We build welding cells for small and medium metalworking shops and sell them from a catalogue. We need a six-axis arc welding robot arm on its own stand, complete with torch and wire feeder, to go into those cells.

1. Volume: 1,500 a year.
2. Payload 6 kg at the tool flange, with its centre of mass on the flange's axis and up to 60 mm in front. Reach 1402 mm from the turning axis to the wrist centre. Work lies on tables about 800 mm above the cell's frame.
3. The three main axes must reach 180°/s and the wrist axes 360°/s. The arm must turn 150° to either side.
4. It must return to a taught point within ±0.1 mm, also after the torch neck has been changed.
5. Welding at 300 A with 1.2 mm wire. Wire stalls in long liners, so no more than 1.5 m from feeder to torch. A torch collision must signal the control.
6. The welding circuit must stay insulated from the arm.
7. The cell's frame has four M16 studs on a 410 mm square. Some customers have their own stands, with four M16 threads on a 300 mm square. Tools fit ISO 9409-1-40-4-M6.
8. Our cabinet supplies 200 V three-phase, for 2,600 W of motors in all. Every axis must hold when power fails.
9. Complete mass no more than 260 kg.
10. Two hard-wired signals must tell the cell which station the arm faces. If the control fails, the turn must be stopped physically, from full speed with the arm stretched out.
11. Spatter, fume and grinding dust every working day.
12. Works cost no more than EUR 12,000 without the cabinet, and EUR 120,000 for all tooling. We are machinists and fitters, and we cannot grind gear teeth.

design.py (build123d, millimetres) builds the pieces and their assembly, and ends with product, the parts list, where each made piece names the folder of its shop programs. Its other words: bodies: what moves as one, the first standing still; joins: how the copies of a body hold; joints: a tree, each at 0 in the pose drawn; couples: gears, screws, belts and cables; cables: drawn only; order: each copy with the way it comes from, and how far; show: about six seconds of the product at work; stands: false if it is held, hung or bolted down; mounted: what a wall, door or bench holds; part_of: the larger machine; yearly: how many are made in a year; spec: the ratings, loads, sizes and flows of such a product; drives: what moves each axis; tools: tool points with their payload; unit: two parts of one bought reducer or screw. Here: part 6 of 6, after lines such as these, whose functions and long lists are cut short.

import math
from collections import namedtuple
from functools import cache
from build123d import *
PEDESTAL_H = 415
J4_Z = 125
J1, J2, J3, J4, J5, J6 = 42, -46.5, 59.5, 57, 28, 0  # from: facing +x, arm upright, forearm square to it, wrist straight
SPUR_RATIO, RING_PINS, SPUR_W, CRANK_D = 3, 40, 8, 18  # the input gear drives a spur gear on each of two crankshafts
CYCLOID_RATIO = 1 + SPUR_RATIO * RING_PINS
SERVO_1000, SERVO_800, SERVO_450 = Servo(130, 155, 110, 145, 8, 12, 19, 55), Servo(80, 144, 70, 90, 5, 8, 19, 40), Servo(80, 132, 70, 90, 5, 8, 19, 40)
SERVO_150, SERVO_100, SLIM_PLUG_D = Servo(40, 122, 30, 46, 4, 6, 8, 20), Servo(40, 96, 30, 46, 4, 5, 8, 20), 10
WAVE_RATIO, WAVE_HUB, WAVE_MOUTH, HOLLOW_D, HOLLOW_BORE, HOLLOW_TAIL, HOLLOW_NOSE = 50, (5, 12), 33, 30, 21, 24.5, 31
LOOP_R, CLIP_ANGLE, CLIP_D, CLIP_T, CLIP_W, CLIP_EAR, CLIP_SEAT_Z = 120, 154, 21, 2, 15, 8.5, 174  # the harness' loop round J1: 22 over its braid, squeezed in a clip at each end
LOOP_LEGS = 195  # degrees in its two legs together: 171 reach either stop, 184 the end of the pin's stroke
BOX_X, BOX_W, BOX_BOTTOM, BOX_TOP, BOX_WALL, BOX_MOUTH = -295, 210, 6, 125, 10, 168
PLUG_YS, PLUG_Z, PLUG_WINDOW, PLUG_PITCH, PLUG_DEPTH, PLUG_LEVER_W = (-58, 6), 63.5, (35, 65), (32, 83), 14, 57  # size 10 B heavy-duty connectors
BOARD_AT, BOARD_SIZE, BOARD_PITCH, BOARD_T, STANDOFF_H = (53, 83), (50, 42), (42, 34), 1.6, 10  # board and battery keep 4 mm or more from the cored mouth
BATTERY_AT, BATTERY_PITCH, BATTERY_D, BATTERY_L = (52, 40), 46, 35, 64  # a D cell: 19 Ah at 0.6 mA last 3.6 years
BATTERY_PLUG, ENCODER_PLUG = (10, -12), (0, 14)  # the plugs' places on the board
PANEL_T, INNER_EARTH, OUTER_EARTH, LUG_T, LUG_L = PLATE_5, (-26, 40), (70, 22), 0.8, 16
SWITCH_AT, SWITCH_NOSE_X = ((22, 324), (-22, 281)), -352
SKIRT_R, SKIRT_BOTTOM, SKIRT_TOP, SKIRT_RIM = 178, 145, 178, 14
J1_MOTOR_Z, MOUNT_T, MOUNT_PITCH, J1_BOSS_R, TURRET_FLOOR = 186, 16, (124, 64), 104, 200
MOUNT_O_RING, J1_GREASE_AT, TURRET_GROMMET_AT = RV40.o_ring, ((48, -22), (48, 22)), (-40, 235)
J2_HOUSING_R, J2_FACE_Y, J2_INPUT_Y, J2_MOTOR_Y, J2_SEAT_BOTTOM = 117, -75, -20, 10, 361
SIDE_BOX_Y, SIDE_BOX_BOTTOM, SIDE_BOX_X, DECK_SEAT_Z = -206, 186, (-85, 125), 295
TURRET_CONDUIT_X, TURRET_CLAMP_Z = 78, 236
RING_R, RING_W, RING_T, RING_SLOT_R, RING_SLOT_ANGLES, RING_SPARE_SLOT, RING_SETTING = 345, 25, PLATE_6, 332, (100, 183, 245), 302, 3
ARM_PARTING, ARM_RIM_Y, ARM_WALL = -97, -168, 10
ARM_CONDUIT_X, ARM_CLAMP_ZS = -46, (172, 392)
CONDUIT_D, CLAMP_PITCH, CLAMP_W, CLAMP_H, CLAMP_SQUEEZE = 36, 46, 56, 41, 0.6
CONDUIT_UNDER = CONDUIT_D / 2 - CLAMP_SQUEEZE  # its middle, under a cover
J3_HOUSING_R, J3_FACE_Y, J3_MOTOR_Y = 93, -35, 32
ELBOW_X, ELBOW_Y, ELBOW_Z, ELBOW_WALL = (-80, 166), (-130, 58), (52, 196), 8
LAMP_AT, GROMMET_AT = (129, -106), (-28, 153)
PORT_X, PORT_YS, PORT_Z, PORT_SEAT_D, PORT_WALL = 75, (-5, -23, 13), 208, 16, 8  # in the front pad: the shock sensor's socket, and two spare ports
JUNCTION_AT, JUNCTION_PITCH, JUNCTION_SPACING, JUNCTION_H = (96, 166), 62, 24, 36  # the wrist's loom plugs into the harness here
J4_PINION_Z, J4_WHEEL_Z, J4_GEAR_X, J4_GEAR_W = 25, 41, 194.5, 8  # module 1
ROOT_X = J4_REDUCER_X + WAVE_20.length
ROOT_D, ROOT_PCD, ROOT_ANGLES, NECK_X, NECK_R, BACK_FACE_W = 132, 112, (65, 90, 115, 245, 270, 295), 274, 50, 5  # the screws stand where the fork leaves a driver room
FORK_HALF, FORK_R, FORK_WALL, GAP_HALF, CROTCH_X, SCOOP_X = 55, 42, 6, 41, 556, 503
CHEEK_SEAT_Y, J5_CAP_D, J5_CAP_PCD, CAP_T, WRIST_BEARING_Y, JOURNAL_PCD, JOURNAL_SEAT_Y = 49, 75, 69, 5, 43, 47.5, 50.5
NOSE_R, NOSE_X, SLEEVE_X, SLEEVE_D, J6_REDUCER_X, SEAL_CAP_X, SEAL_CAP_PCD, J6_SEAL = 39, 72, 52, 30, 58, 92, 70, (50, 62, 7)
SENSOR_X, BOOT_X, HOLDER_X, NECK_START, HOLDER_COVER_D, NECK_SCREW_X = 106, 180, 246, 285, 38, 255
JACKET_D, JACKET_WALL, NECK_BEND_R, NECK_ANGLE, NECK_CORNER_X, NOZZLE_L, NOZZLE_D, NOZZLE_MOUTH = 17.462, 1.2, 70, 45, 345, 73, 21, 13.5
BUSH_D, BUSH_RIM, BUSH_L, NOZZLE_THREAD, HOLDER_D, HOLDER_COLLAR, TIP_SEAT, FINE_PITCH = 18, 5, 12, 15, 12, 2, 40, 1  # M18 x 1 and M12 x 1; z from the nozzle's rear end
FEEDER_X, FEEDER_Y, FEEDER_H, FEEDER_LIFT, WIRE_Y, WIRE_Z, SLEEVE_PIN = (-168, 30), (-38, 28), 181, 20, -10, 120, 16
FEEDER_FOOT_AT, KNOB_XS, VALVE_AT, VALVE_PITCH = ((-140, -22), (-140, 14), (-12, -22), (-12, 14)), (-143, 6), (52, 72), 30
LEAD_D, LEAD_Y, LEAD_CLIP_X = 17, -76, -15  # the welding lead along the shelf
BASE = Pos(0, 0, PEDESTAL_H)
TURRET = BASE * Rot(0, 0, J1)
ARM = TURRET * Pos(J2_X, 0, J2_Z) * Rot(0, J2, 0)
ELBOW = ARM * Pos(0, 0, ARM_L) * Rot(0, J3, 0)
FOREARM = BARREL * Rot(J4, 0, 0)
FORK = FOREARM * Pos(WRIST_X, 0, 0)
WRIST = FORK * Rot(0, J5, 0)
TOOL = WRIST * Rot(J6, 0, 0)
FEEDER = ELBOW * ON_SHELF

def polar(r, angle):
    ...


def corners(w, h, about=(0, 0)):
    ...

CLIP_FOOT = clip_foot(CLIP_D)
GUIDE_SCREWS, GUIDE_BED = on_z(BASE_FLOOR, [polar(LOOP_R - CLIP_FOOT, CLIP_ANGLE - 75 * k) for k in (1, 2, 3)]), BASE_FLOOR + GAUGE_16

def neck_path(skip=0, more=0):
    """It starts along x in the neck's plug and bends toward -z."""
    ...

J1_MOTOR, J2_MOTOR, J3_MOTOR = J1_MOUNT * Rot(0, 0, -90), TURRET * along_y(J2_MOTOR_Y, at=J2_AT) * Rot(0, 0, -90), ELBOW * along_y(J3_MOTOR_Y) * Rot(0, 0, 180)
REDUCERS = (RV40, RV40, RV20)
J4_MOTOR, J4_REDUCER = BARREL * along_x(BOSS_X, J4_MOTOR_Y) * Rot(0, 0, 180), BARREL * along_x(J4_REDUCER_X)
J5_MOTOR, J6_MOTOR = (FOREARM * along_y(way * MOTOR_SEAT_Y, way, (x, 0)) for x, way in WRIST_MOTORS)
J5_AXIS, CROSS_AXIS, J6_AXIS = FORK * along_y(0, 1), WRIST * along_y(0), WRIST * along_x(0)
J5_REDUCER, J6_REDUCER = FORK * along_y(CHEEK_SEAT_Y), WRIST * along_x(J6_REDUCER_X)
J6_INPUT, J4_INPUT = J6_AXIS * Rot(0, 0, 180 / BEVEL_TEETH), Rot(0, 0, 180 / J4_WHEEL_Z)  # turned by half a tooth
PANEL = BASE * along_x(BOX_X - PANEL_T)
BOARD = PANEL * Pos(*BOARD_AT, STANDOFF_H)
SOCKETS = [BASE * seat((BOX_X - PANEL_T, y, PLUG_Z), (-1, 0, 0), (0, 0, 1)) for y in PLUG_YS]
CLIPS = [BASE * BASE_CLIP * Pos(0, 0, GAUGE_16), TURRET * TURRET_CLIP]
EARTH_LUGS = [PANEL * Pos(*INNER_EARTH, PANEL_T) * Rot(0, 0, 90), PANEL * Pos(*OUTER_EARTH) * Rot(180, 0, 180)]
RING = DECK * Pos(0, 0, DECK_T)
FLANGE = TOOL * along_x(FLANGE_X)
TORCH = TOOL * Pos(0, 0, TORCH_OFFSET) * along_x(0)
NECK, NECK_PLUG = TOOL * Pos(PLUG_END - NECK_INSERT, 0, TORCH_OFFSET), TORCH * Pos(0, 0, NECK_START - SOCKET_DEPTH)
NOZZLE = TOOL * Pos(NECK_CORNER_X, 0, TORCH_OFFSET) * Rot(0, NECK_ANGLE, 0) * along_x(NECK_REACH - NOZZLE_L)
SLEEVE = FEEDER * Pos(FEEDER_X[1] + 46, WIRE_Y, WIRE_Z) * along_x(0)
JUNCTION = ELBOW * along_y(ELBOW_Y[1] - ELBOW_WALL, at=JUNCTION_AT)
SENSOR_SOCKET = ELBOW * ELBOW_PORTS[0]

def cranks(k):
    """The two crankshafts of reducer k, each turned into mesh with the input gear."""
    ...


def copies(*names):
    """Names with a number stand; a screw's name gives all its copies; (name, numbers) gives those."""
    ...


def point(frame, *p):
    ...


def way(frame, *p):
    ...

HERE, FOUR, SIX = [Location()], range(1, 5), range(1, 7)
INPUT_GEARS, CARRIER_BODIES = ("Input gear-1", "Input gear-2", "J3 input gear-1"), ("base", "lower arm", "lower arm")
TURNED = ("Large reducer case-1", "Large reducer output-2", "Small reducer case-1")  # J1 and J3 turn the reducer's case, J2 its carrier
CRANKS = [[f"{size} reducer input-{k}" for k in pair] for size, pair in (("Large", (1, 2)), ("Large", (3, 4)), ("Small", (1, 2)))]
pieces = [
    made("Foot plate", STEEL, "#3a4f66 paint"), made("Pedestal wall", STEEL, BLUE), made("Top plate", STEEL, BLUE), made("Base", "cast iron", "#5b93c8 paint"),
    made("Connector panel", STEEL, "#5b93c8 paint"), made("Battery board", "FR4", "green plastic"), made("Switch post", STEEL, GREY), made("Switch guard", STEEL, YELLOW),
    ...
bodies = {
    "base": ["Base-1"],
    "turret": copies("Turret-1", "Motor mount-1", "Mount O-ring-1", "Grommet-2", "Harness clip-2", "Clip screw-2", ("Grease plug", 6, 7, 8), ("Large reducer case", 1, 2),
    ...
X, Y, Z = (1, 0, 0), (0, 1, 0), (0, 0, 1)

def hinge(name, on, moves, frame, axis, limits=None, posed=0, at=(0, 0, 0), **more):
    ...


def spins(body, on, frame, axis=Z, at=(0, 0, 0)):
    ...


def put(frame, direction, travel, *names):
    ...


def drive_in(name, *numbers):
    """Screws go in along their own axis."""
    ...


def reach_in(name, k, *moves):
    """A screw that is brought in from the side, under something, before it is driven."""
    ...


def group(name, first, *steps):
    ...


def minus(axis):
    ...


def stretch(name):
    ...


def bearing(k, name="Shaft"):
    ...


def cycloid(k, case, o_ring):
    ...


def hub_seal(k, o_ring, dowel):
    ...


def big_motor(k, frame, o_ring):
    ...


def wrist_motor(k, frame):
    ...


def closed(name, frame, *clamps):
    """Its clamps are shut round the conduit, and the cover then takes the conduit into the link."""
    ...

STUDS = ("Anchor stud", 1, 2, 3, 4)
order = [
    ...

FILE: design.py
    group("base set", ("Base-1",), put(BASE, Z, 130, "Stop pin-1"), put(BASE, Z, 25, "Stop sleeve-1"), put(BASE, Z, 160, "@loop guide"), drive_in("Guide screw"),
          put(BASE, Z, 160, "Harness clip-1"), drive_in("Clip screw", 1), *hub_seal(1, "Hub O-ring-1", "Hub dowel-1"), drive_in("Drain plug")),
    group("waist", ("Turret-1",), put(BASE, minus(Z), 40, "Harness clip-2"), drive_in("Clip screw", 2), put(BASE, minus(Z), 250, "@J1 motor set"),
          drive_in("Mount screw"), put(BASE, minus(Z), 60, "@J1 reducer"), drive_in("J1 case screw"), put(BASE, minus(Z), 100, "@base set"), drive_in("J1 hub bolt")),
    put(BASE, Z, 50, "@waist"), *({"put": [f"Foot washer-{k}"], "path": [[0, 0, 10], [*p, 0]]} for k, p in enumerate(corners(400, 400), 5)),
    *(reach_in("Base bolt", k, [*p, 0]) for k, p in enumerate(corners(400, 400), 1)),
    group("panel", ("Connector panel-1",), put(BASE, minus(X), 20, ("Standoff", 1, 2, 3, 4)), put(BASE, minus(X), 30, ("Main socket", 1, 2)), drive_in("Socket screw"),
          put(BASE, X, 20, "Battery board-1"), drive_in("Board screw"), put(BASE, X, 20, "Battery-1"), drive_in("Battery screw"),
          *(s for k, lug in enumerate(EARTH_LUGS, 1) for s in (put(lug, Z, 10, f"Earth lug-{k}"), drive_in("Earth screw", k)))),
    put(BASE, minus(X), 90, "@panel"), drive_in("Panel screw"),
    # shoulder
    cycloid(2, "Large reducer case-2", "Large O-ring-2"),
    put(TURRET, minus(Y), 220, "@J2 reducer"), drive_in("J2 case screw"),
    group("J2 ring", ("J2 seal ring-1",), put(TURRET, minus(Y), 20, "J2 seal-1")), put(TURRET, minus(Y), 150, "@J2 ring"), drive_in("J2 ring screw"),
    *big_motor(2, J2_MOTOR, "J2 motor O-ring-1"), drive_in("Grease plug", 6), put(TURRET, Y, 20, "Grommet-2"), put(BASE, Z, 30, "Stop pad-1"),
    put(TURRET, X, 30, "Stop pad-3"), *closed("Turret cover", TURRET, 1),
    {"put": ["Well cover-1"], "path": [way(TURRET, 0, 0, 6), way(TURRET, -120, 0, 60)]}, drive_in("Well cover screw", 1, 2, 4, 5), drive_in("Well cover screw", 3, 6),
    {"put": ["Deck-1"], "path": [way(TURRET, 0, 0, 1), way(TURRET, -330, 0, 0)]}, drive_in("Deck screw"),
    group("ring set", ("Cam ring-1",), put(BASE, minus(Z), 50, "Lower cam-1"), put(BASE, Z, 50, "Upper cam-1")), put(BASE, Z, 320, "@ring set"), drive_in("Ring screw"),
    group("arm set", ("Lower arm-1",), *hub_seal(2, "Hub O-ring-2", "Hub dowel-2"), *hub_seal(3, "J3 hub O-ring-1", "J3 hub dowel-1")),
    put(ARM, minus(Y), 170, "@arm set"), put(ARM, minus(Y), 20, ("J2 hub washer", *SIX)), drive_in("J2 hub bolt"), put(BASE, Z, 25, ("Eye bolt", 1, 2)),
    put(ARM, X, 30, "Stop pad-2"), put(ARM, minus(X), 30, "Low stop pad-1"),
    # wrist, on the bench
    group("J6 input set", ("J6 sleeve-1",), put(WRIST, minus(X), 15, *bearing(2)), put(WRIST, X, 15, *bearing(3)), put(WRIST, minus(X), 60, "J6 shaft-1"),
          put(WRIST, minus(X), 20, "Mitre shim-2"), put(J6_INPUT, X, 10, ("Shaft key", 5, 6)), put(WRIST, minus(X), 20, "Mitre gear-2"), drive_in("Mitre screw", 2),
          put(WRIST, X, 20, "Wrist wave generator-2"), put(WRIST, X, 30, "Wrist reducer case-2", "Wrist reducer output-2")),
    # a wave generator comes loose, and is pressed on its shaft first; a fitting sleeve leads the seal's lip over the collar, and the shaft's ends back it while its bearings are pressed
    group("J5 shaft set", ("J5 shaft-1",), put(J5_AXIS, X, 10, "Shaft key-1"), put(FORK, minus(Y), 35, "Wrist wave generator-1")),
    group("J5 cap set", ("J5 cap-1",), put(FORK, minus(Y), 15, "J5 seal-1"), put(FORK, minus(Y), 15, "J5 O-ring-1"), drive_in("Wrist outlet plug", 1)),
    group("J5 input set", ("Wrist reducer case-1", "Wrist reducer output-1"), put(FORK, Y, 40, "@J5 shaft set"), put(FORK, Y, 30, "@J5 cap set"), drive_in("J5 case screw"),
          put(FORK, Y, 20, *bearing(1, "Belt")), put(FORK, Y, 15, "J5 snap ring-1"), put(FORK, minus(Y), 15, *bearing(1, "Pilot")), put(J5_AXIS, X, 10, "Shaft key-2"),
          put(FORK, Y, 20, "Large pulley-1"), drive_in("Pulley screw", 3)),
    # the cross shaft takes its inner bearing first; its end backs it while the outer one is pressed
    group("cross shaft with bearing", ("Cross shaft-1",), put(FORK, minus(Y), 50, *bearing(1))),
    group("cross shaft set", ("J6 journal-1",), put(FORK, Y, 35, "Wrist bearing inner-1", "Wrist bearing outer-1"), put(FORK, minus(Y), 20, "Shaft seal-1"), stretch("Journal O-ring-1"),
          put(FORK, Y, 60, "@cross shaft with bearing"), put(FORK, minus(Y), 25, *bearing(2, "Belt")), put(FORK, Y, 20, "Mitre shim-1"),
          put(CROSS_AXIS, X, 10, ("Shaft key", 3, 4)), put(FORK, Y, 20, "Mitre gear-1"), drive_in("Mitre screw", 1), put(FORK, minus(Y), 20, "Small pulley-3"),
          drive_in("Pulley screw", 4)),
    group("wrist body set", ("Wrist body-1",), drive_in("Wrist filler plug"), stretch("J5 O-ring-2")),
    group("seal cap set", ("Seal cap-1",), put(WRIST, X, 15, "J6 seal-1"), put(WRIST, minus(X), 10, "Nose O-ring-1")),
    group("flange set", ("Tool flange-1",), put(TOOL, X, 20, "Tool dowel-1")),
    # elbow with J3, and J4
    cycloid(3, "Small reducer case-1", "Small O-ring-1"),
    group("J3 ring", ("J3 seal ring-1",), put(ELBOW, minus(Y), 20, "J3 seal-1")),
    group("elbow set", ("Elbow housing-1",), put(ELBOW, minus(Y), 160, "@J3 reducer"), drive_in("J3 case screw"),
          put(ELBOW, minus(Y), 120, "@J3 ring"), drive_in("J3 ring screw"),
          put(ELBOW, Z, 30, "Servo lamp-1"), put(ELBOW, X, 15, "Sensor socket-1", ("Port plug", 1, 2)), put(ELBOW, Y, 20, "Grommet-1"), put(ELBOW, X, 20, "J4 dowel-1", "J4 diamond pin-1"), drive_in("Grease plug", 5),
          put(ELBOW, minus(Y), 200, "Wrist junction-1"), drive_in("Junction screw")),
    put(ELBOW, Y, 150, "@elbow set"), put(ARM, minus(Y), 20, ("J3 hub washer", *SIX)), drive_in("J3 hub bolt"), drive_in("Grease plug", 1, 2),
    *big_motor(3, J3_MOTOR, "Motor O-ring-2"),
    group("J4 reducer", ("J4 reducer case-1", "J4 reducer output-1", "J4 wave generator-1"), put(ELBOW, minus(X), 25, "J4 bearing inner-1", "J4 bearing outer-1"),
          put(ELBOW, X, 20, "J4 bearing inner-2", "J4 bearing outer-2"), put(ELBOW, minus(X), 25, "J4 spacer-1"), put(J4_REDUCER * J4_INPUT, X, 10, "J4 key-1")),
    group("J4 motor set", ("J4 plate-1",), put(ELBOW, X, 10, "Tube seal-1"), put(ELBOW, minus(X), 30, "J4 motor-1", "J4 rotor-1"), drive_in("J4 motor screw"),
          put(ELBOW, X, 20, "J4 pinion-1"), put(ELBOW, X, 10, "Pinion washer-1"), drive_in("Pinion screw")),
    group("J4 set", ("J4 barrel-1",), put(ELBOW, X, 90, "@J4 reducer"), drive_in("J4 case screw"), put(ELBOW, X, 20, "J4 seal-1"), drive_in("Grease plug", 3),
          drive_in("Grease plug", 4), put(ELBOW, minus(X), 30, "J4 wheel-1"), put(ELBOW, minus(X), 15, "J4 snap ring-1"), put(ELBOW, minus(X), 40, "@J4 motor set")),
    put(ELBOW, X, 140, "@J4 set"), drive_in("Barrel screw"),
    # forearm
    group("hub set", ("J4 hub-1",), put(ELBOW, X, 100, "Cable tube-1"), put(ELBOW, X, 20, "Root dowel-1"), put(ELBOW, minus(X), 90, "J4 hub O-ring-1")),
    put(ELBOW, X, 100, "@hub set"), drive_in("Root screw"), put(ELBOW, X, 40, "Forearm-1"), drive_in("Forearm screw"),
    put(WRIST, X, 120, "@wrist body set"), put(FORK, Y, 60, "@J5 input set"), drive_in("J5 cap screw"), drive_in("J5 hub screw"),
    put(FORK, minus(Y), 70, "@cross shaft set"), drive_in("Journal screw"), put(WRIST, X, 90, "@J6 input set"), drive_in("J6 case screw"),
    put(WRIST, X, 40, "@seal cap set"), drive_in("Seal cap screw"), put(WRIST, X, 30, "@flange set"), drive_in("Flange screw"),
    drive_in("Wrist outlet plug", 2),
    *wrist_motor(1, J5_MOTOR), *wrist_motor(2, J6_MOTOR), {"put": ["J5 belt-1", "J6 belt-1"], "in_place": "wound"},
    put(FORK, Y, 30, "Fork cover-1"), drive_in("Fork cover screw", *range(1, 7)), put(FORK, minus(Y), 30, "Fork cover-2"), drive_in("Fork cover screw", *range(7, 13)),
    # covers, once the conduit is laid along the arm and the wrist's loom is plugged in
    *closed("Arm cover", ARM, 2, 3), *closed("Elbow cover", ELBOW, 4),
    # zone switch
    group("guard", ("Switch guard-1",), put(BASE, Y, 60, "Guard side-1"), put(BASE, minus(Y), 60, "Guard side-2")),
    group("switch set", ("Switch post-1",), put(BASE, X, 30, ("Zone switch", 1, 2)), drive_in("Switch screw"), put(BASE, X, 180, "@guard"), drive_in("Guard screw")),
    put(BASE, minus(X), 120, "@switch set"), drive_in("Post screw"),
    # feeder and torch
    group("shelf set", ("Feeder shelf-1",), put(FEEDER, minus(Z), 20, "Cable hook-1"), drive_in("Hook screw")), put(FEEDER, Z, 60, "@shelf set"), drive_in("Shelf screw"),
    put(FEEDER, Z, 30, "Gas valve-1"), drive_in("Valve screw"), put(FEEDER, Z, 30, "Lead clip-1"), drive_in("Lead clip screw"),
    group("feeder set", ("Feeder frame-1", "Feeder cover-1"), put(FEEDER, minus(Z), 20, "Feeder base-1"), drive_in("Feeder foot screw")),
    put(FEEDER, Z, 70, "@feeder set"), drive_in("Feeder screw"), put(FEEDER, X, 40, "Cable sleeve-1"),
    # the conductor is brazed first; it is still straight when sleeve, insulator and jacket go on over the diffuser
    group("conductor", ("Torch neck-1",), put(TOOL, minus(X), 20, "Neck plug-1"), put(NOZZLE, Z, 20, "Diffuser-1")),
    group("neck set", ("@conductor",), {"put": ["Neck sleeve-1"], "along": "Torch neck-1"},
          *({"put": [name], "along": "Neck sleeve-1"} for name in ("Neck insulator-1", "Neck jacket-1")),
          put(NOZZLE, Z, 60, "Nozzle bush-1"), put(NOZZLE, Z, 15, "Contact tip-1"), put(NOZZLE, Z, 80, "Nozzle-1"), stretch("Neck O-ring-1")),
    group("adapter set", ("Torch adapter-1",), put(TOOL, X, 20, "Tool dowel-2")), put(TOOL, X, 20, "@adapter set"), put(TOOL, X, 20, "Torch bracket-1"),
    put(TOOL, X, 25, ("Bracket bush", *FOUR)), put(TOOL, X, 10, ("Bracket washer", *FOUR)), drive_in("Bracket screw"),
    put(TOOL, X, 60, "Shock sensor-1", "Sensor boot-1", "Sensor insulator-1", "Sensor core-1"), drive_in("Collar screw"), put(TOOL, X, 65, "@neck set"), drive_in("Neck screw"),
    put(TOOL, Z, 10, "Neck screw cap-1"),
    put(TOOL, minus(X), 25, "Torch cable end-1"),
]


def route(*runs):
    """The points of a way, each with the body that carries it."""
    return [(body, Vector(point(frame, *p))) for body, frame, points in runs for p in points]


def headings(path):
    steps = [(b[1] - a[1]).normalized() for a, b in zip(path, path[1:])]
    return [(a + b).normalized() for a, b in zip(steps[:1] + steps, steps + steps[-1:])]


def lane(path, r, angle):
    """The same way shifted sideways: one cable of a bundle."""
    (u, v), across, out = polar(r, angle), Vector(0.1, 1, 0), []
    for (body, p), ahead in zip(path, headings(path)):
        across = (across - ahead * across.dot(ahead)).normalized()
        out.append((body, p + across * u + ahead.cross(across) * v))
    return out


def cable(d, path, finish="black rubber"):
    return {"d": d, "finish": finish, "through": [[body, [round(v, 1) for v in p], [round(v, 3) for v in h]] for (body, p), h in zip(path, headings(path))]}


def motor_socket(body, motor, size, encoder, lead):
    """The last straight of a motor's cable."""
    face, z = 0.62 * size.frame, -(0.885 if encoder else 0.435) * size.length
    return route((body, motor, [(face + lead, 0, z), (face, 0, z)]))


# The harness' way: a coil in the box that lets the panel out by 240 mm, a rolling loop of 620 mm round the J1 post, through the turret, and in the conduit over J2 and J3 to the elbow.
# The wrist's loom is plugged in there and tied only at that plug and beside its motors, so that 550 mm take J4's twist. Both run in braided sleeves; outside the J1 loop, sleeves and ties are left off
IN_CLIP = [(CLIP_FOOT, y, CLIP_D / 2 + CLIP_T) for y in (-CLIP_W, 0, CLIP_W)]
LOOP_LOW, LOOP_HIGH, LOOP_BEND = GUIDE_BED + IN_CLIP[0][2], CLIP_SEAT_Z - IN_CLIP[0][2], CLIP_ANGLE + (J1 - LOOP_LEGS) / 2
U_TURN = [polar((LOOP_HIGH - LOOP_LOW) / 2, a) for a in range(-90, 91, 45)]
IN_BOX = route(("base", BASE, [(-223 + u, -18 + v, 92 - 7 * k) for k, (u, v) in enumerate(polar(38, 90 - 45 * k) for k in range(9))]))
IN_LOOP = route(("base", CLIPS[0], IN_CLIP[::-1]), ("base", BASE, [(*polar(LOOP_R, a), LOOP_LOW) for a in (130, 112, 95)]),
                ("base", BASE, [(*polar(LOOP_R, LOOP_BEND - math.degrees(u / LOOP_R)), (LOOP_LOW + LOOP_HIGH) / 2 + v) for u, v in U_TURN]),
                ("turret", TURRET, [(*polar(LOOP_R, a), LOOP_HIGH) for a in (54, 77, 100, 123)]), ("turret", CLIPS[1], IN_CLIP))
IN_BASE = (IN_BOX + route(("base", BASE, [(-180, 16, 31), (-146, 15, 29), (-125, 25, 28)])) + IN_LOOP
           + route(("turret", TURRET, [(-119, 16, 165), (-122, -1, 183), (-122, -7, 208)])))
PACKED = ((6.8, 0), (3.9, 299), (6.8, 145), (7.8, 97), (7.3, 55), (7.8, 193), (1.8, 60), (8.3, 319), (5.2, 249), (8.1, 228), (8.3, 263), (3.2, 204), (8.3, 291))  # each cable's lane: 20.6 across
IN_TURRET = route(("turret", TURRET, [(-104, -18, 236), (-57, -52, 238), (-14, -112, 224), (22, -164, 213), (56, -185, 213)]))
# 428 mm of conduit lie between the clamps over J2 and 325 over J3, where the farthest reach needs 395 and 302
CONDUIT = route(("turret", TURRET, [*((TURRET_CONDUIT_X, SIDE_BOX_Y + CONDUIT_UNDER, z) for z in (230, 256)), (96, -188, 306), (146, -198, 352), (170, -204, 408)]),
                ("lower arm", ARM, [(8, -184, 40), (-30, -154, 100), *((ARM_CONDUIT_X, ARM_RIM_Y + CONDUIT_UNDER, z) for z in (160, 200, 370, 410)), (-52, -147, 474),
                                    (-50, -138, 536), (-14, -123, 582)]),
                ("elbow", ELBOW, [(x, ELBOW_Y[0] + CONDUIT_UNDER, z) for x, z in ((12, 46), (30, 83), (41, 107))]))
TO_JUNCTION = route(("elbow", ELBOW, [(54, -104, 140), (86, -72, 164)]), ("elbow", JUNCTION, [(JUNCTION_SPACING / 2, 0, z) for z in (JUNCTION_H + 30, JUNCTION_H)]))
TO_WRIST = route(("elbow", JUNCTION, [(-JUNCTION_SPACING / 2, 0, z) for z in (JUNCTION_H, JUNCTION_H + 20)]),
                 ("elbow", ELBOW, [(62, -46, 170), (20, -62, 166), (-16, -42, 152), (-10, -6, 138), (40, 2, 127), (110, 0, J4_Z), (172, 0, J4_Z)]),
                 ("forearm", FOREARM, [(ROOT_X + 2, 0, 0), (NECK_X + 22, 0, 0)]))
TO_ELBOW = IN_BASE + IN_TURRET + CONDUIT
TO_J2 = route(("turret", TURRET, [(-102, 8, 230), (-64, 24, 235), *((TURRET_GROMMET_AT[0] + dx, y, TURRET_GROMMET_AT[1]) for dx, y in ((-3, 50), (1, 76))),
                                  (-16, 102, 236), (40, 110, 244)]))
TO_GROMMET = route(("elbow", ELBOW, [(40, -102, 146), (4, -90, 170), (-44, -58, 173), (-48, -6, 166), (GROMMET_AT[0], 38, GROMMET_AT[1]), (GROMMET_AT[0], 72, GROMMET_AT[1]), (-42, 104, 120)]))


def from_socket(encoder, k):
    y, z = PLUG_YS[encoder], PLUG_Z + 24 - 7 * k
    return route(("base", BASE, [(BOX_X - PANEL_T + PLUG_DEPTH, y, z), (BOX_X + 24, 0.8 * y, 0.85 * z + 14), (BOX_X + 44, 0.25 * y + 8, 0.4 * z + 60)]))


def on(body, frame, *points):
    return route((body, frame, points))


harness = [  # diameter, encoder cable or not, way
    (7, 0, lane(IN_BASE, *PACKED[0]) + on("turret", TURRET, (-102, -20, 240), (-64, -46, 248), (-42, -78, 249), (-20, -92, 249)) + motor_socket("turret", J1_MOTOR, SERVO_800, 0, 22)),
    (5, 1, lane(IN_BASE, *PACKED[1]) + on("turret", TURRET, (-108, -8, 244), (-76, -32, 262), (-44, -50, 270), (-15, -48, 276), (0, -45, 292), (0, -45, 304))),
    (7, 0, lane(IN_BASE, *PACKED[2]) + lane(TO_J2, 2.8, 90) + on("turret", TURRET, (110, 88, 268), (150, 79, 300)) + motor_socket("turret", J2_MOTOR, SERVO_1000, 0, 22)),
    (5, 1, lane(IN_BASE, *PACKED[3]) + lane(TO_J2, 3.8, 270) + on("turret", TURRET, (110, 130, 266), (152, 146, 302)) + motor_socket("turret", J2_MOTOR, SERVO_1000, 1, 20)),
    (6, 0, lane(TO_ELBOW, *PACKED[4]) + lane(TO_GROMMET, 3.2, 0) + on("elbow", ELBOW, (-84, 100, 60), (-100, 94, 22)) + motor_socket("elbow", J3_MOTOR, SERVO_450, 0, 26)),
    (5, 1, lane(TO_ELBOW, *PACKED[5]) + lane(TO_GROMMET, 3.2, 180) + on("elbow", ELBOW, (-80, 134, 60), (-96, 146, 20)) + motor_socket("elbow", J3_MOTOR, SERVO_450, 1, 24)),
    (5, 0, lane(TO_ELBOW, *PACKED[6]) + on("elbow", ELBOW, (72, -112, 136), (112, -102, 130)) + motor_socket("elbow", J4_MOTOR, SERVO_150, 0, 20)),
    (4, 1, lane(TO_ELBOW, *PACKED[7]) + on("elbow", ELBOW, (62, -104, 132)) + motor_socket("elbow", J4_MOTOR, SERVO_150, 1, 20)),
    (3, 1, lane(TO_ELBOW, *PACKED[8]) + on("elbow", ELBOW, (72, -114, 148), (114, -108, 154), (*LAMP_AT, 168), (*LAMP_AT, 178))),
    *((d, encoder, lane(TO_ELBOW + TO_JUNCTION, *place)) for place, (d, encoder) in zip(PACKED[9:], ((4.5, 0), (4, 1)) * 2)),
]


def to_wrist_motor(motor, encoder, over):
    """Along the motor's room, over or under the motors, and round into the socket."""
    *_, (_, end) = motor_socket("forearm", motor, SERVO_100, encoder, 0)
    x, y, _ = (FOREARM.inverse() * Pos(end)).position
    return on("forearm", FOREARM, (340, 0, 22 * over), (372, y / 3, 28 * over), *((x + 12 + u, y, over * (14 + v)) for u, v in (polar(14, a) for a in range(90, -91, -45))), (x, y, 0))


wrist_loom = [(4 if encoder else 4.5, lane(TO_WRIST, 3.5, 90 * k) + to_wrist_motor(motor, encoder, -1 if encoder else 1))
              for k, (motor, encoder) in enumerate((m, e) for m in (J5_MOTOR, J6_MOTOR) for e in (0, 1))]
EARTH = "#8fb02c plastic"
POLES = ((Pos(-1.25, 0, 0), "red plastic"), (Pos(1.25, 0, 0), "black plastic"))
TORCH_CABLE = route(("elbow", SLEEVE, [(0, 0, 156), (0, 0, 176)]), ("elbow", ELBOW, [(296, -62, 392), (358, -118, 414), (418, -178, 436)]),
                    ("torch", ELBOW, [(478, -248, 440), (538, -318, 388), (578, -316, 324)]), ("torch", TORCH, [(0, 0, SENSOR_X - 190), (0, 0, SENSOR_X - 165)]))
SUPPLY = route(("elbow", ELBOW, [(-362, -25, 128), (-412, -25, 204), (-500, -20, 214)]),
               ("base", TURRET, [(-850, 30, 620), (-900, 110, 0), (-930, 130, 130 - PEDESTAL_H), (-1060, 140, 24 - PEDESTAL_H)]))


def coil(y, *points):
    """Spare length that hangs in a loop, tied under the hook."""
    return on("elbow", ELBOW, *((x, y + 2 * k, z) for k, (x, z) in enumerate(points)))


def to_floor(y):
    return on("base", BASE, (-470, y, 10), (-500, y, -200), (-520, y, 70 - PEDESTAL_H), (-600, y, 10 - PEDESTAL_H))

# Supply, all from the control cabinet and, but for the zone switches, through the two sockets on the base:
#   200 V three-phase from six servo amplifiers to the motors, right socket: J1 800 W 5 A (15 peak), J2 1000 W 6 A (18), J3 450 W 3 A (9), J4 150 W 1.2 A (3.6), J5 and J6 100 W 0.9 A (2.7);
#     each motor's cable has three cores, earth and the brake pair (1.25 mm2 to J1 and J2, 0.75 to J3, 0.3 to the wrist), and three contacts a phase on J1 and J2
#   24 V 2.5 A to the six brakes, in the same cables; they close when it fails. The stop buttons of pendant and cell drop this rail and the amplifiers' contactors
#   5 V 1 A and a serial pair to each encoder, left socket; 3.6 V from the battery board keeps their turns counted; 24 V 20 mA to the servo lamp
#   24 V to the shock sensor's switch, on a stop input of the cabinet: a spare pair of the J6 encoder's cable takes it to the junction, and a jumper on to its socket
#   earth: the power socket's frame is wired to its own screw inside the panel, each motor's earth core bonds its link, and a second screw outside bonds the base to the cell
#   24 V to the two zone switches, each on a safety input of the cabinet
# From the welding source: 350 A to the feeder and on through the torch cable, insulated from the robot at the feeder's base, in the sensor and again at the flange;
#   24 V 5 A to the feeder's motor and valve, and shielding gas. The wire comes from the cell's reel stand, which is left out
cables = [
    *(cable(d, from_socket(encoder, k // 2) + path) for k, (d, encoder, path) in enumerate(harness)),
    *(cable(d, path) for d, path in wrist_loom),
    cable(CONDUIT_D, CONDUIT, "#2b2b2d plastic"), cable(CLIP_D, IN_LOOP, "black plastic"),
    *(cable(1.6, on("base", PANEL * pin, (*BATTERY_AT, PANEL_T + BATTERY_L), (*BATTERY_AT, BATTERY_L + 14), (BATTERY_AT[0] + 4, 64, BATTERY_L + 12))
            + on("base", BOARD * pin, (*BATTERY_PLUG, 28), (*BATTERY_PLUG, BOARD_T)), colour) for pin, colour in POLES),
    *(cable(1.6, on("base", BOARD * pin, (*ENCODER_PLUG, BOARD_T), (*ENCODER_PLUG, 18))
            + on("base", PANEL * pin, (38, 94, 42), (17, 88, 30), (17, 88, PLUG_DEPTH)), colour) for pin, colour in POLES),
    cable(3, on("base", EARTH_LUGS[0], (LUG_L, 0, 2.6), (LUG_L + 8, 0, 5)) + on("base", PANEL, (-34, 74, 24), (-45, 76, 28), (-48, 76, PLUG_DEPTH)), EARTH),
    cable(3, on("base", EARTH_LUGS[1], (LUG_L, 0, 2.6), (LUG_L + 10, 0, 6)) + on("base", BASE, (-322, 32, 6), (-400, 30, -6)) + to_floor(30)[1:], EARTH),
    *(cable(d, on("base", s, (0, 0, 90), (0, 0, 110)) + to_floor(y)) for d, s, y in zip((18, 16), SOCKETS, (-46, 0))),
    *(cable(6, on("base", BASE, (-400, y, z - 32), (-400, y, z - 56), (-404, 2.8 * y, 160), (-436, 3 * y, 90)) + to_floor(3 * y)) for y, z in SWITCH_AT),
    cable(22, TORCH_CABLE, "#38363a plastic"),
    # the liner goes on from the torch cable to the contact tip, with the gas round it; then the wire
    cable(4, on("torch", TORCH, (0, 0, SENSOR_X - 165), (0, 0, SENSOR_X)) + on("torch", NECK, *(neck_path() @ (k / 8) for k in range(9)))
          + on("torch", NOZZLE, (0, 0, TIP_SEAT - 7)), "steel"),
    cable(1.2, on("torch", NOZZLE, (0, 0, TIP_SEAT - 7), (0, 0, NOZZLE_L + 12)), "copper"),
    cable(4, on("elbow", FEEDER, (VALVE_AT[0] - 10, VALVE_AT[1], 42), (24, 70, 48), (14, 66, 72), (4, 63, 88), (-7, 62, 90))),
    # the shock sensor's lead hangs from its socket, makes a spare turn, and is tied along the torch cable
    cable(4, on("elbow", SENSOR_SOCKET, (0, 0, 44), (0, 0, 60)) + on("elbow", ELBOW, (205, -30, 204), (256, -33, 236), (277, -33, 286), (286, -34, 336), (290, -18, 372), (276, 10, 376),
                                                                     (268, 12, 352), (280, -22, 350), (300, -58, 377))
          + lane(TORCH_CABLE, 13, 250)[3:-2] + on("torch", TORCH, (20, 0, -40), (21, 0, 60), (19, 0, SENSOR_X - 20), (19, 0, SENSOR_X)), "#8d8a88 plastic"),
    cable(3, on("elbow", JUNCTION, *((-JUNCTION_SPACING / 2, 6, z) for z in (JUNCTION_H, JUNCTION_H + 12))) + on("elbow", ELBOW, (62, -14, 180), (42, -12, 194))
          + on("elbow", SENSOR_SOCKET, (0, 0, -26), (0, 0, -PORT_WALL - 2))),
    *(cable(2, [lane(TORCH_CABLE, 14, a)[k] for a in range(0, 361, 45)], "black plastic") for k in (3, 5, 7)),
    cable(LEAD_D, on("elbow", FEEDER, (64, WIRE_Y - 26, WIRE_Z - 26), (63, WIRE_Y - 50, WIRE_Z - 44), (46, LEAD_Y, 32), *((LEAD_CLIP_X + x, LEAD_Y, LEAD_D / 2 + CLIP_T) for x in (16, -16, -140)),
                     (-208, LEAD_Y, 11), (-240, -76, -8), (-256, -70, -50), (-276, -56, -75), (-306, -48, -80))
          + coil(-50, (-356, 44), (-371, -48), (-319, -148), (-215, -173), (-125, -117), (-108, -11), (-149, 70), (-224, 96), (-300, 78)) + lane(SUPPLY, 10, 180)),
    cable(14, on("elbow", FEEDER, (-60, FEEDER_Y[1] + 62, 100), (-70, FEEDER_Y[1] + 84, 92), (-150, 100, 44), (-232, 70, -4), (-258, 24, -52),
                 (-276, 2, -73), (-306, -20, -76))
          + coil(-24, (-336, 52), (-343, -12), (-294, -111), (-175, -94), (-160, 26), (-226, 88), (-300, 76)) + lane(SUPPLY, 10, 60)),
    cable(10, on("elbow", FEEDER, (VALVE_AT[0], VALVE_AT[1] + 30, 12), (VALVE_AT[0] - 8, VALVE_AT[1] + 54, 12), (-60, 112, 8), (-220, 96, -6),
                 (-262, 40, -52), (-302, 0, -79))
          + coil(-4, (-324, 50), (-330, -20), (-289, -82), (-229, -41), (-215, 48), (-262, 90), (-312, 84)) + lane(SUPPLY, 10, 300)),
    cable(8, on("elbow", FEEDER, (VALVE_AT[0], VALVE_AT[1] - 30, 12), (VALVE_AT[0] + 4, VALVE_AT[1] - 50, 18), (62, 2, 56), (62, WIRE_Y, WIRE_Z - 36))),
]

product = {
    "name": "Six-axis arc welding robot",
    "yearly": 1500,
    "pieces": {name: piece for some in pieces for name, piece in some.items()},
    "bodies": bodies,
    "joins": [
        *([a, b, "weld"] for a, b in (("Pedestal wall-1", "Foot plate-1"), ("Pedestal wall-2", "Foot plate-1"), ("Pedestal wall-1", "Pedestal wall-2"),
                                      ("Top plate-1", "Pedestal wall-1"), ("Top plate-1", "Pedestal wall-2"),
                                      ("Lower cam-1", "Cam ring-1"), ("Upper cam-1", "Cam ring-1"), ("Guard side-1", "Switch guard-1"),
                                      ("Guard side-2", "Switch guard-1"), ("Guide wall-1", "Guide floor-1"), ("Guide shelf-1", "Guide wall-1"))),  # MAG
        *([f"Standoff-{k}", "Connector panel-1", "press"] for k in (1, 2, 3, 4)),
        # three axes have one held bearing and one whose outer ring floats: Pilot bearing outer-1, J4 bearing outer-2 and Wrist bearing outer-1
        *([ring, seat_, "press"] for rings, seats in ((bearing(1, "Pilot"), ("J5 shaft-1",)), (bearing(1, "Belt"), ("J5 shaft-1", "J5 cap-1")),
                                                      *((b, ("Cross shaft-1", "J6 journal-1")) for b in (bearing(1), bearing(2, "Belt"))),
                                                      *((bearing(k), ("J6 shaft-1", "J6 sleeve-1")) for k in (2, 3))) for ring, seat_ in zip(rings, seats)),
        *([f"Shaft key-{k}", seat_, "press"] for k, seat_ in enumerate(("J5 shaft-1",) * 2 + ("Cross shaft-1",) * 2 + ("J6 shaft-1",) * 2, 1)),
        *([f"J4 bearing inner-{k}", "J4 wave generator-1", "press"] for k in (1, 2)), *([pin, "Top plate-1", "press"] for pin in ("Base dowel-1", "Base diamond pin-1")),
        *([a, b, "press"] for a, b in (("Wrist bearing inner-1", "J6 journal-1"), ("Wrist wave generator-1", "J5 shaft-1"), ("Wrist wave generator-2", "J6 shaft-1"),
                                       ("J4 key-1", "J4 wave generator-1"), ("Cable tube-1", "J4 hub-1"), ("J4 dowel-1", "Elbow housing-1"), ("J4 diamond pin-1", "Elbow housing-1"),
                                       ("J2 seal-1", "J2 seal ring-1"), ("J3 seal-1", "J3 seal ring-1"), ("J4 seal-1", "J4 barrel-1"), ("J6 seal-1", "Seal cap-1"),
                                       ("Tube seal-1", "J4 plate-1"), ("J5 seal-1", "J5 cap-1"), ("Shaft seal-1", "J6 journal-1"),
                                       ("Stop pin-1", "Base-1"), ("Stop sleeve-1", "Stop pin-1"), ("Hub dowel-1", "Base-1"), ("Hub dowel-2", "Lower arm-1"),
                                       ("J3 hub dowel-1", "Lower arm-1"), ("Root dowel-1", "J4 hub-1"), ("Tool dowel-1", "Tool flange-1"), ("Tool dowel-2", "Torch adapter-1"),
                                       ("Grommet-1", "Elbow housing-1"), ("Grommet-2", "Turret-1"),
                                       ("Neck sleeve-1", "Torch neck-1"), ("Neck screw cap-1", "Sensor insulator-1"))),
        # the cable's plugs are pushed in, and locked and sealed by the sockets of the two bought units
        ["Torch cable end-1", "Sensor core-1", "press"], ["Cable sleeve-1", "Feeder frame-1", "press"],
        ["Diffuser-1", "Torch neck-1", "solder"], ["Neck plug-1", "Torch neck-1", "solder"],  # silver brazed with a flame
        ["Neck insulator-1", "Neck jacket-1", "glue"], ["Shock sensor-1", "Torch bracket-1", "clamp"],
    ],
    "joints": [
        hinge("J1", "base", "turret", TURRET, Z, (-170, 170), J1, (0, 0, SKIRT_BOTTOM)),  # the skirt's lug meets the stop at 171 either way
        # the robot's own range, with pads at -90.6 and +163.6. While the cell's zone switch is on, the arm would meet its ring at +118 and its guard at -81,
        # and the cell sets the control's limits to -78 and +115, or to -44 while J3 is under 0 and the feeder leans toward the guard
        hinge("J2", "turret", "lower arm", ARM, Y, (-90, 155), J2, (0, J2_FACE_Y, 0)),
        hinge("J3", "lower arm", "elbow", ELBOW, Y, (-100, 80), J3, (0, J3_FACE_Y, 0)),
        hinge("J4", "elbow", "forearm", FOREARM, X, (-180, 180), J4, (ROOT_X - 15, 0, 0)),
        hinge("J5", "forearm", "wrist", WRIST, Y, (-140, 140), J5),  # -50 to +230 from hanging; with the torch on, the control keeps it and its cable off the fork
        hinge("J6", "wrist", "torch", TOOL, X, (-360, 360), J6, (NOSE_X, 0, 0)),
        hinge("cam setting", "turret", "cam ring", RING, Z, (-RING_SETTING, RING_SETTING), holds_by=["Ring screw-1", "Cam ring-1"]),
        spins("J1 motor shaft", "turret", TURRET, at=(0, 0, J1_MOTOR_Z)), spins("J2 motor shaft", "turret", ARM, Y), spins("J3 motor shaft", "elbow", ELBOW, Y),
        *(spins(f"J{k} crank {n}", CARRIER_BODIES[k - 1], c, minus(Z), (0, 0, REDUCERS[k - 1].spur_at)) for k in (1, 2, 3) for n, c in enumerate(cranks(k), 1)),
        spins("J4 input", "elbow", J4_REDUCER), spins("J4 motor shaft", "elbow", J4_MOTOR),
        spins("J5 input", "forearm", FORK, Y, (0, CHEEK_SEAT_Y, 0)), spins("J5 motor shaft", "forearm", J5_MOTOR),
        spins("J6 input", "wrist", J6_REDUCER), spins("J6 cross shaft", "wrist", FORK, Y, (0, -GAP_HALF, 0)), spins("J6 motor shaft", "forearm", J6_MOTOR, minus(Z)),
    ],
    "couples": [
        *({"follows": f"J{k} crank {n}", "drive": f"J{k}", "ratio": RING_PINS * (-1 if k == 2 else 1), "between": [crank, TURNED[k - 1]], "unit": True}
          for k, pair in enumerate(CRANKS, 1) for n, crank in enumerate(pair, 1)),
        *({"follows": f"J{k} motor shaft", "drive": f"J{k} crank 1", "ratio": -CYCLOID_RATIO / RING_PINS, "between": [pinion, CRANKS[k - 1][0]]} for k, pinion in enumerate(INPUT_GEARS, 1)),
        {"follows": "J4 input", "drive": "J4", "ratio": -WAVE_RATIO, "between": ["J4 wave generator-1", "J4 reducer output-1"], "unit": True},
        {"follows": "J4 motor shaft", "drive": "J4 input", "ratio": -J4_WHEEL_Z / J4_PINION_Z, "between": ["J4 pinion-1", "J4 wheel-1"]},
        {"follows": "J5 input", "drive": "J5", "ratio": -WAVE_RATIO, "between": ["Wrist wave generator-1", "Wrist reducer output-1"], "unit": True},
        {"follows": "J5 motor shaft", "drive": "J5 input", "between": ["Small pulley-1", "Large pulley-1"], "belt": "J5 belt-1"},
        {"follows": "J6 input", "drive": "J6", "ratio": -WAVE_RATIO, "between": ["Wrist wave generator-2", "Wrist reducer output-2"], "unit": True},
        {"follows": "J6 cross shaft", "drive": "J6 input", "ratio": 1, "between": ["Mitre gear-1", "Mitre gear-2"]},
        {"follows": "J6 motor shaft", "drive": "J6 cross shaft", "between": ["Small pulley-2", "Small pulley-3"], "belt": "J6 belt-1"},
    ],
    "drives": [  # the motor's torque through the gearing (cycloidal 80%, strain wave 70%), or the reducer's limit if that is less
        {"joint": "J1", "by": ["J1 motor-1", "J1 rotor-1"], "rated": 245, "peak": 735, "speed": 210, "brake": True},
        {"joint": "J2", "by": ["J2 motor-1", "J2 rotor-1"], "rated": 410, "peak": 1020, "speed": 210, "brake": True},
        {"joint": "J3", "by": ["J3 motor-1", "J3 rotor-1"], "rated": 165, "peak": 410, "speed": 210, "brake": True},
        {"joint": "J4", "by": ["J4 motor-1", "J4 rotor-1"], "rated": 25, "peak": 56, "speed": 420, "brake": True},
        {"joint": "J5", "by": ["Wrist motor-1", "Wrist rotor-1"], "rated": 11, "peak": 23, "speed": 420, "brake": True},
        {"joint": "J6", "by": ["Wrist motor-2", "Wrist rotor-2"], "rated": 11, "peak": 23, "speed": 620, "brake": True, "with": "J5"},
    ],
    "tools": [{"on": "Tool flange-1", "at": point(FLANGE, 0, 0, 0), "payload_kg": 6}],
    "cables": cables,
    "order": order,
    "show": [
        {"move": {"J1": -60, "J2": 55, "J3": -45, "J4": -J4, "J5": 25}, "seconds": 1.5},
        {"move": {"J1": -72, "J2": 82, "J3": -52, "J4": -85, "J5": 38, "J6": 50}, "seconds": 1},
        {"move": {"J1": -12, "J2": 82, "J3": -52, "J4": -29, "J5": 38, "J6": -50}, "seconds": 2.2, "steady": True},
        {"move": {"J1": 10, "J2": -42, "J3": 10, "J4": 0, "J5": -30, "J6": 0}, "seconds": 1.3},
        {"move": {"J1": 0, "J2": 0, "J3": 0, "J5": 0}, "seconds": 0.6},
    ],
    "stands": False, "mounted": copies("Foot plate-1", STUDS), "part_of": "arc welding cell",
    "spec": {"grams": 235000, "volts": 200, "watts": 2600, "mates": [["Base-1", "holes 300"], ["Tool flange-1", "PCD 40"]],
             "flows": [{"of": "argon", "bar": 0.5, "in": point(TORCH, 0, 0, SENSOR_X - 160), "out": point(NOZZLE, 0, 0, NOZZLE_L - 1)}]},
}
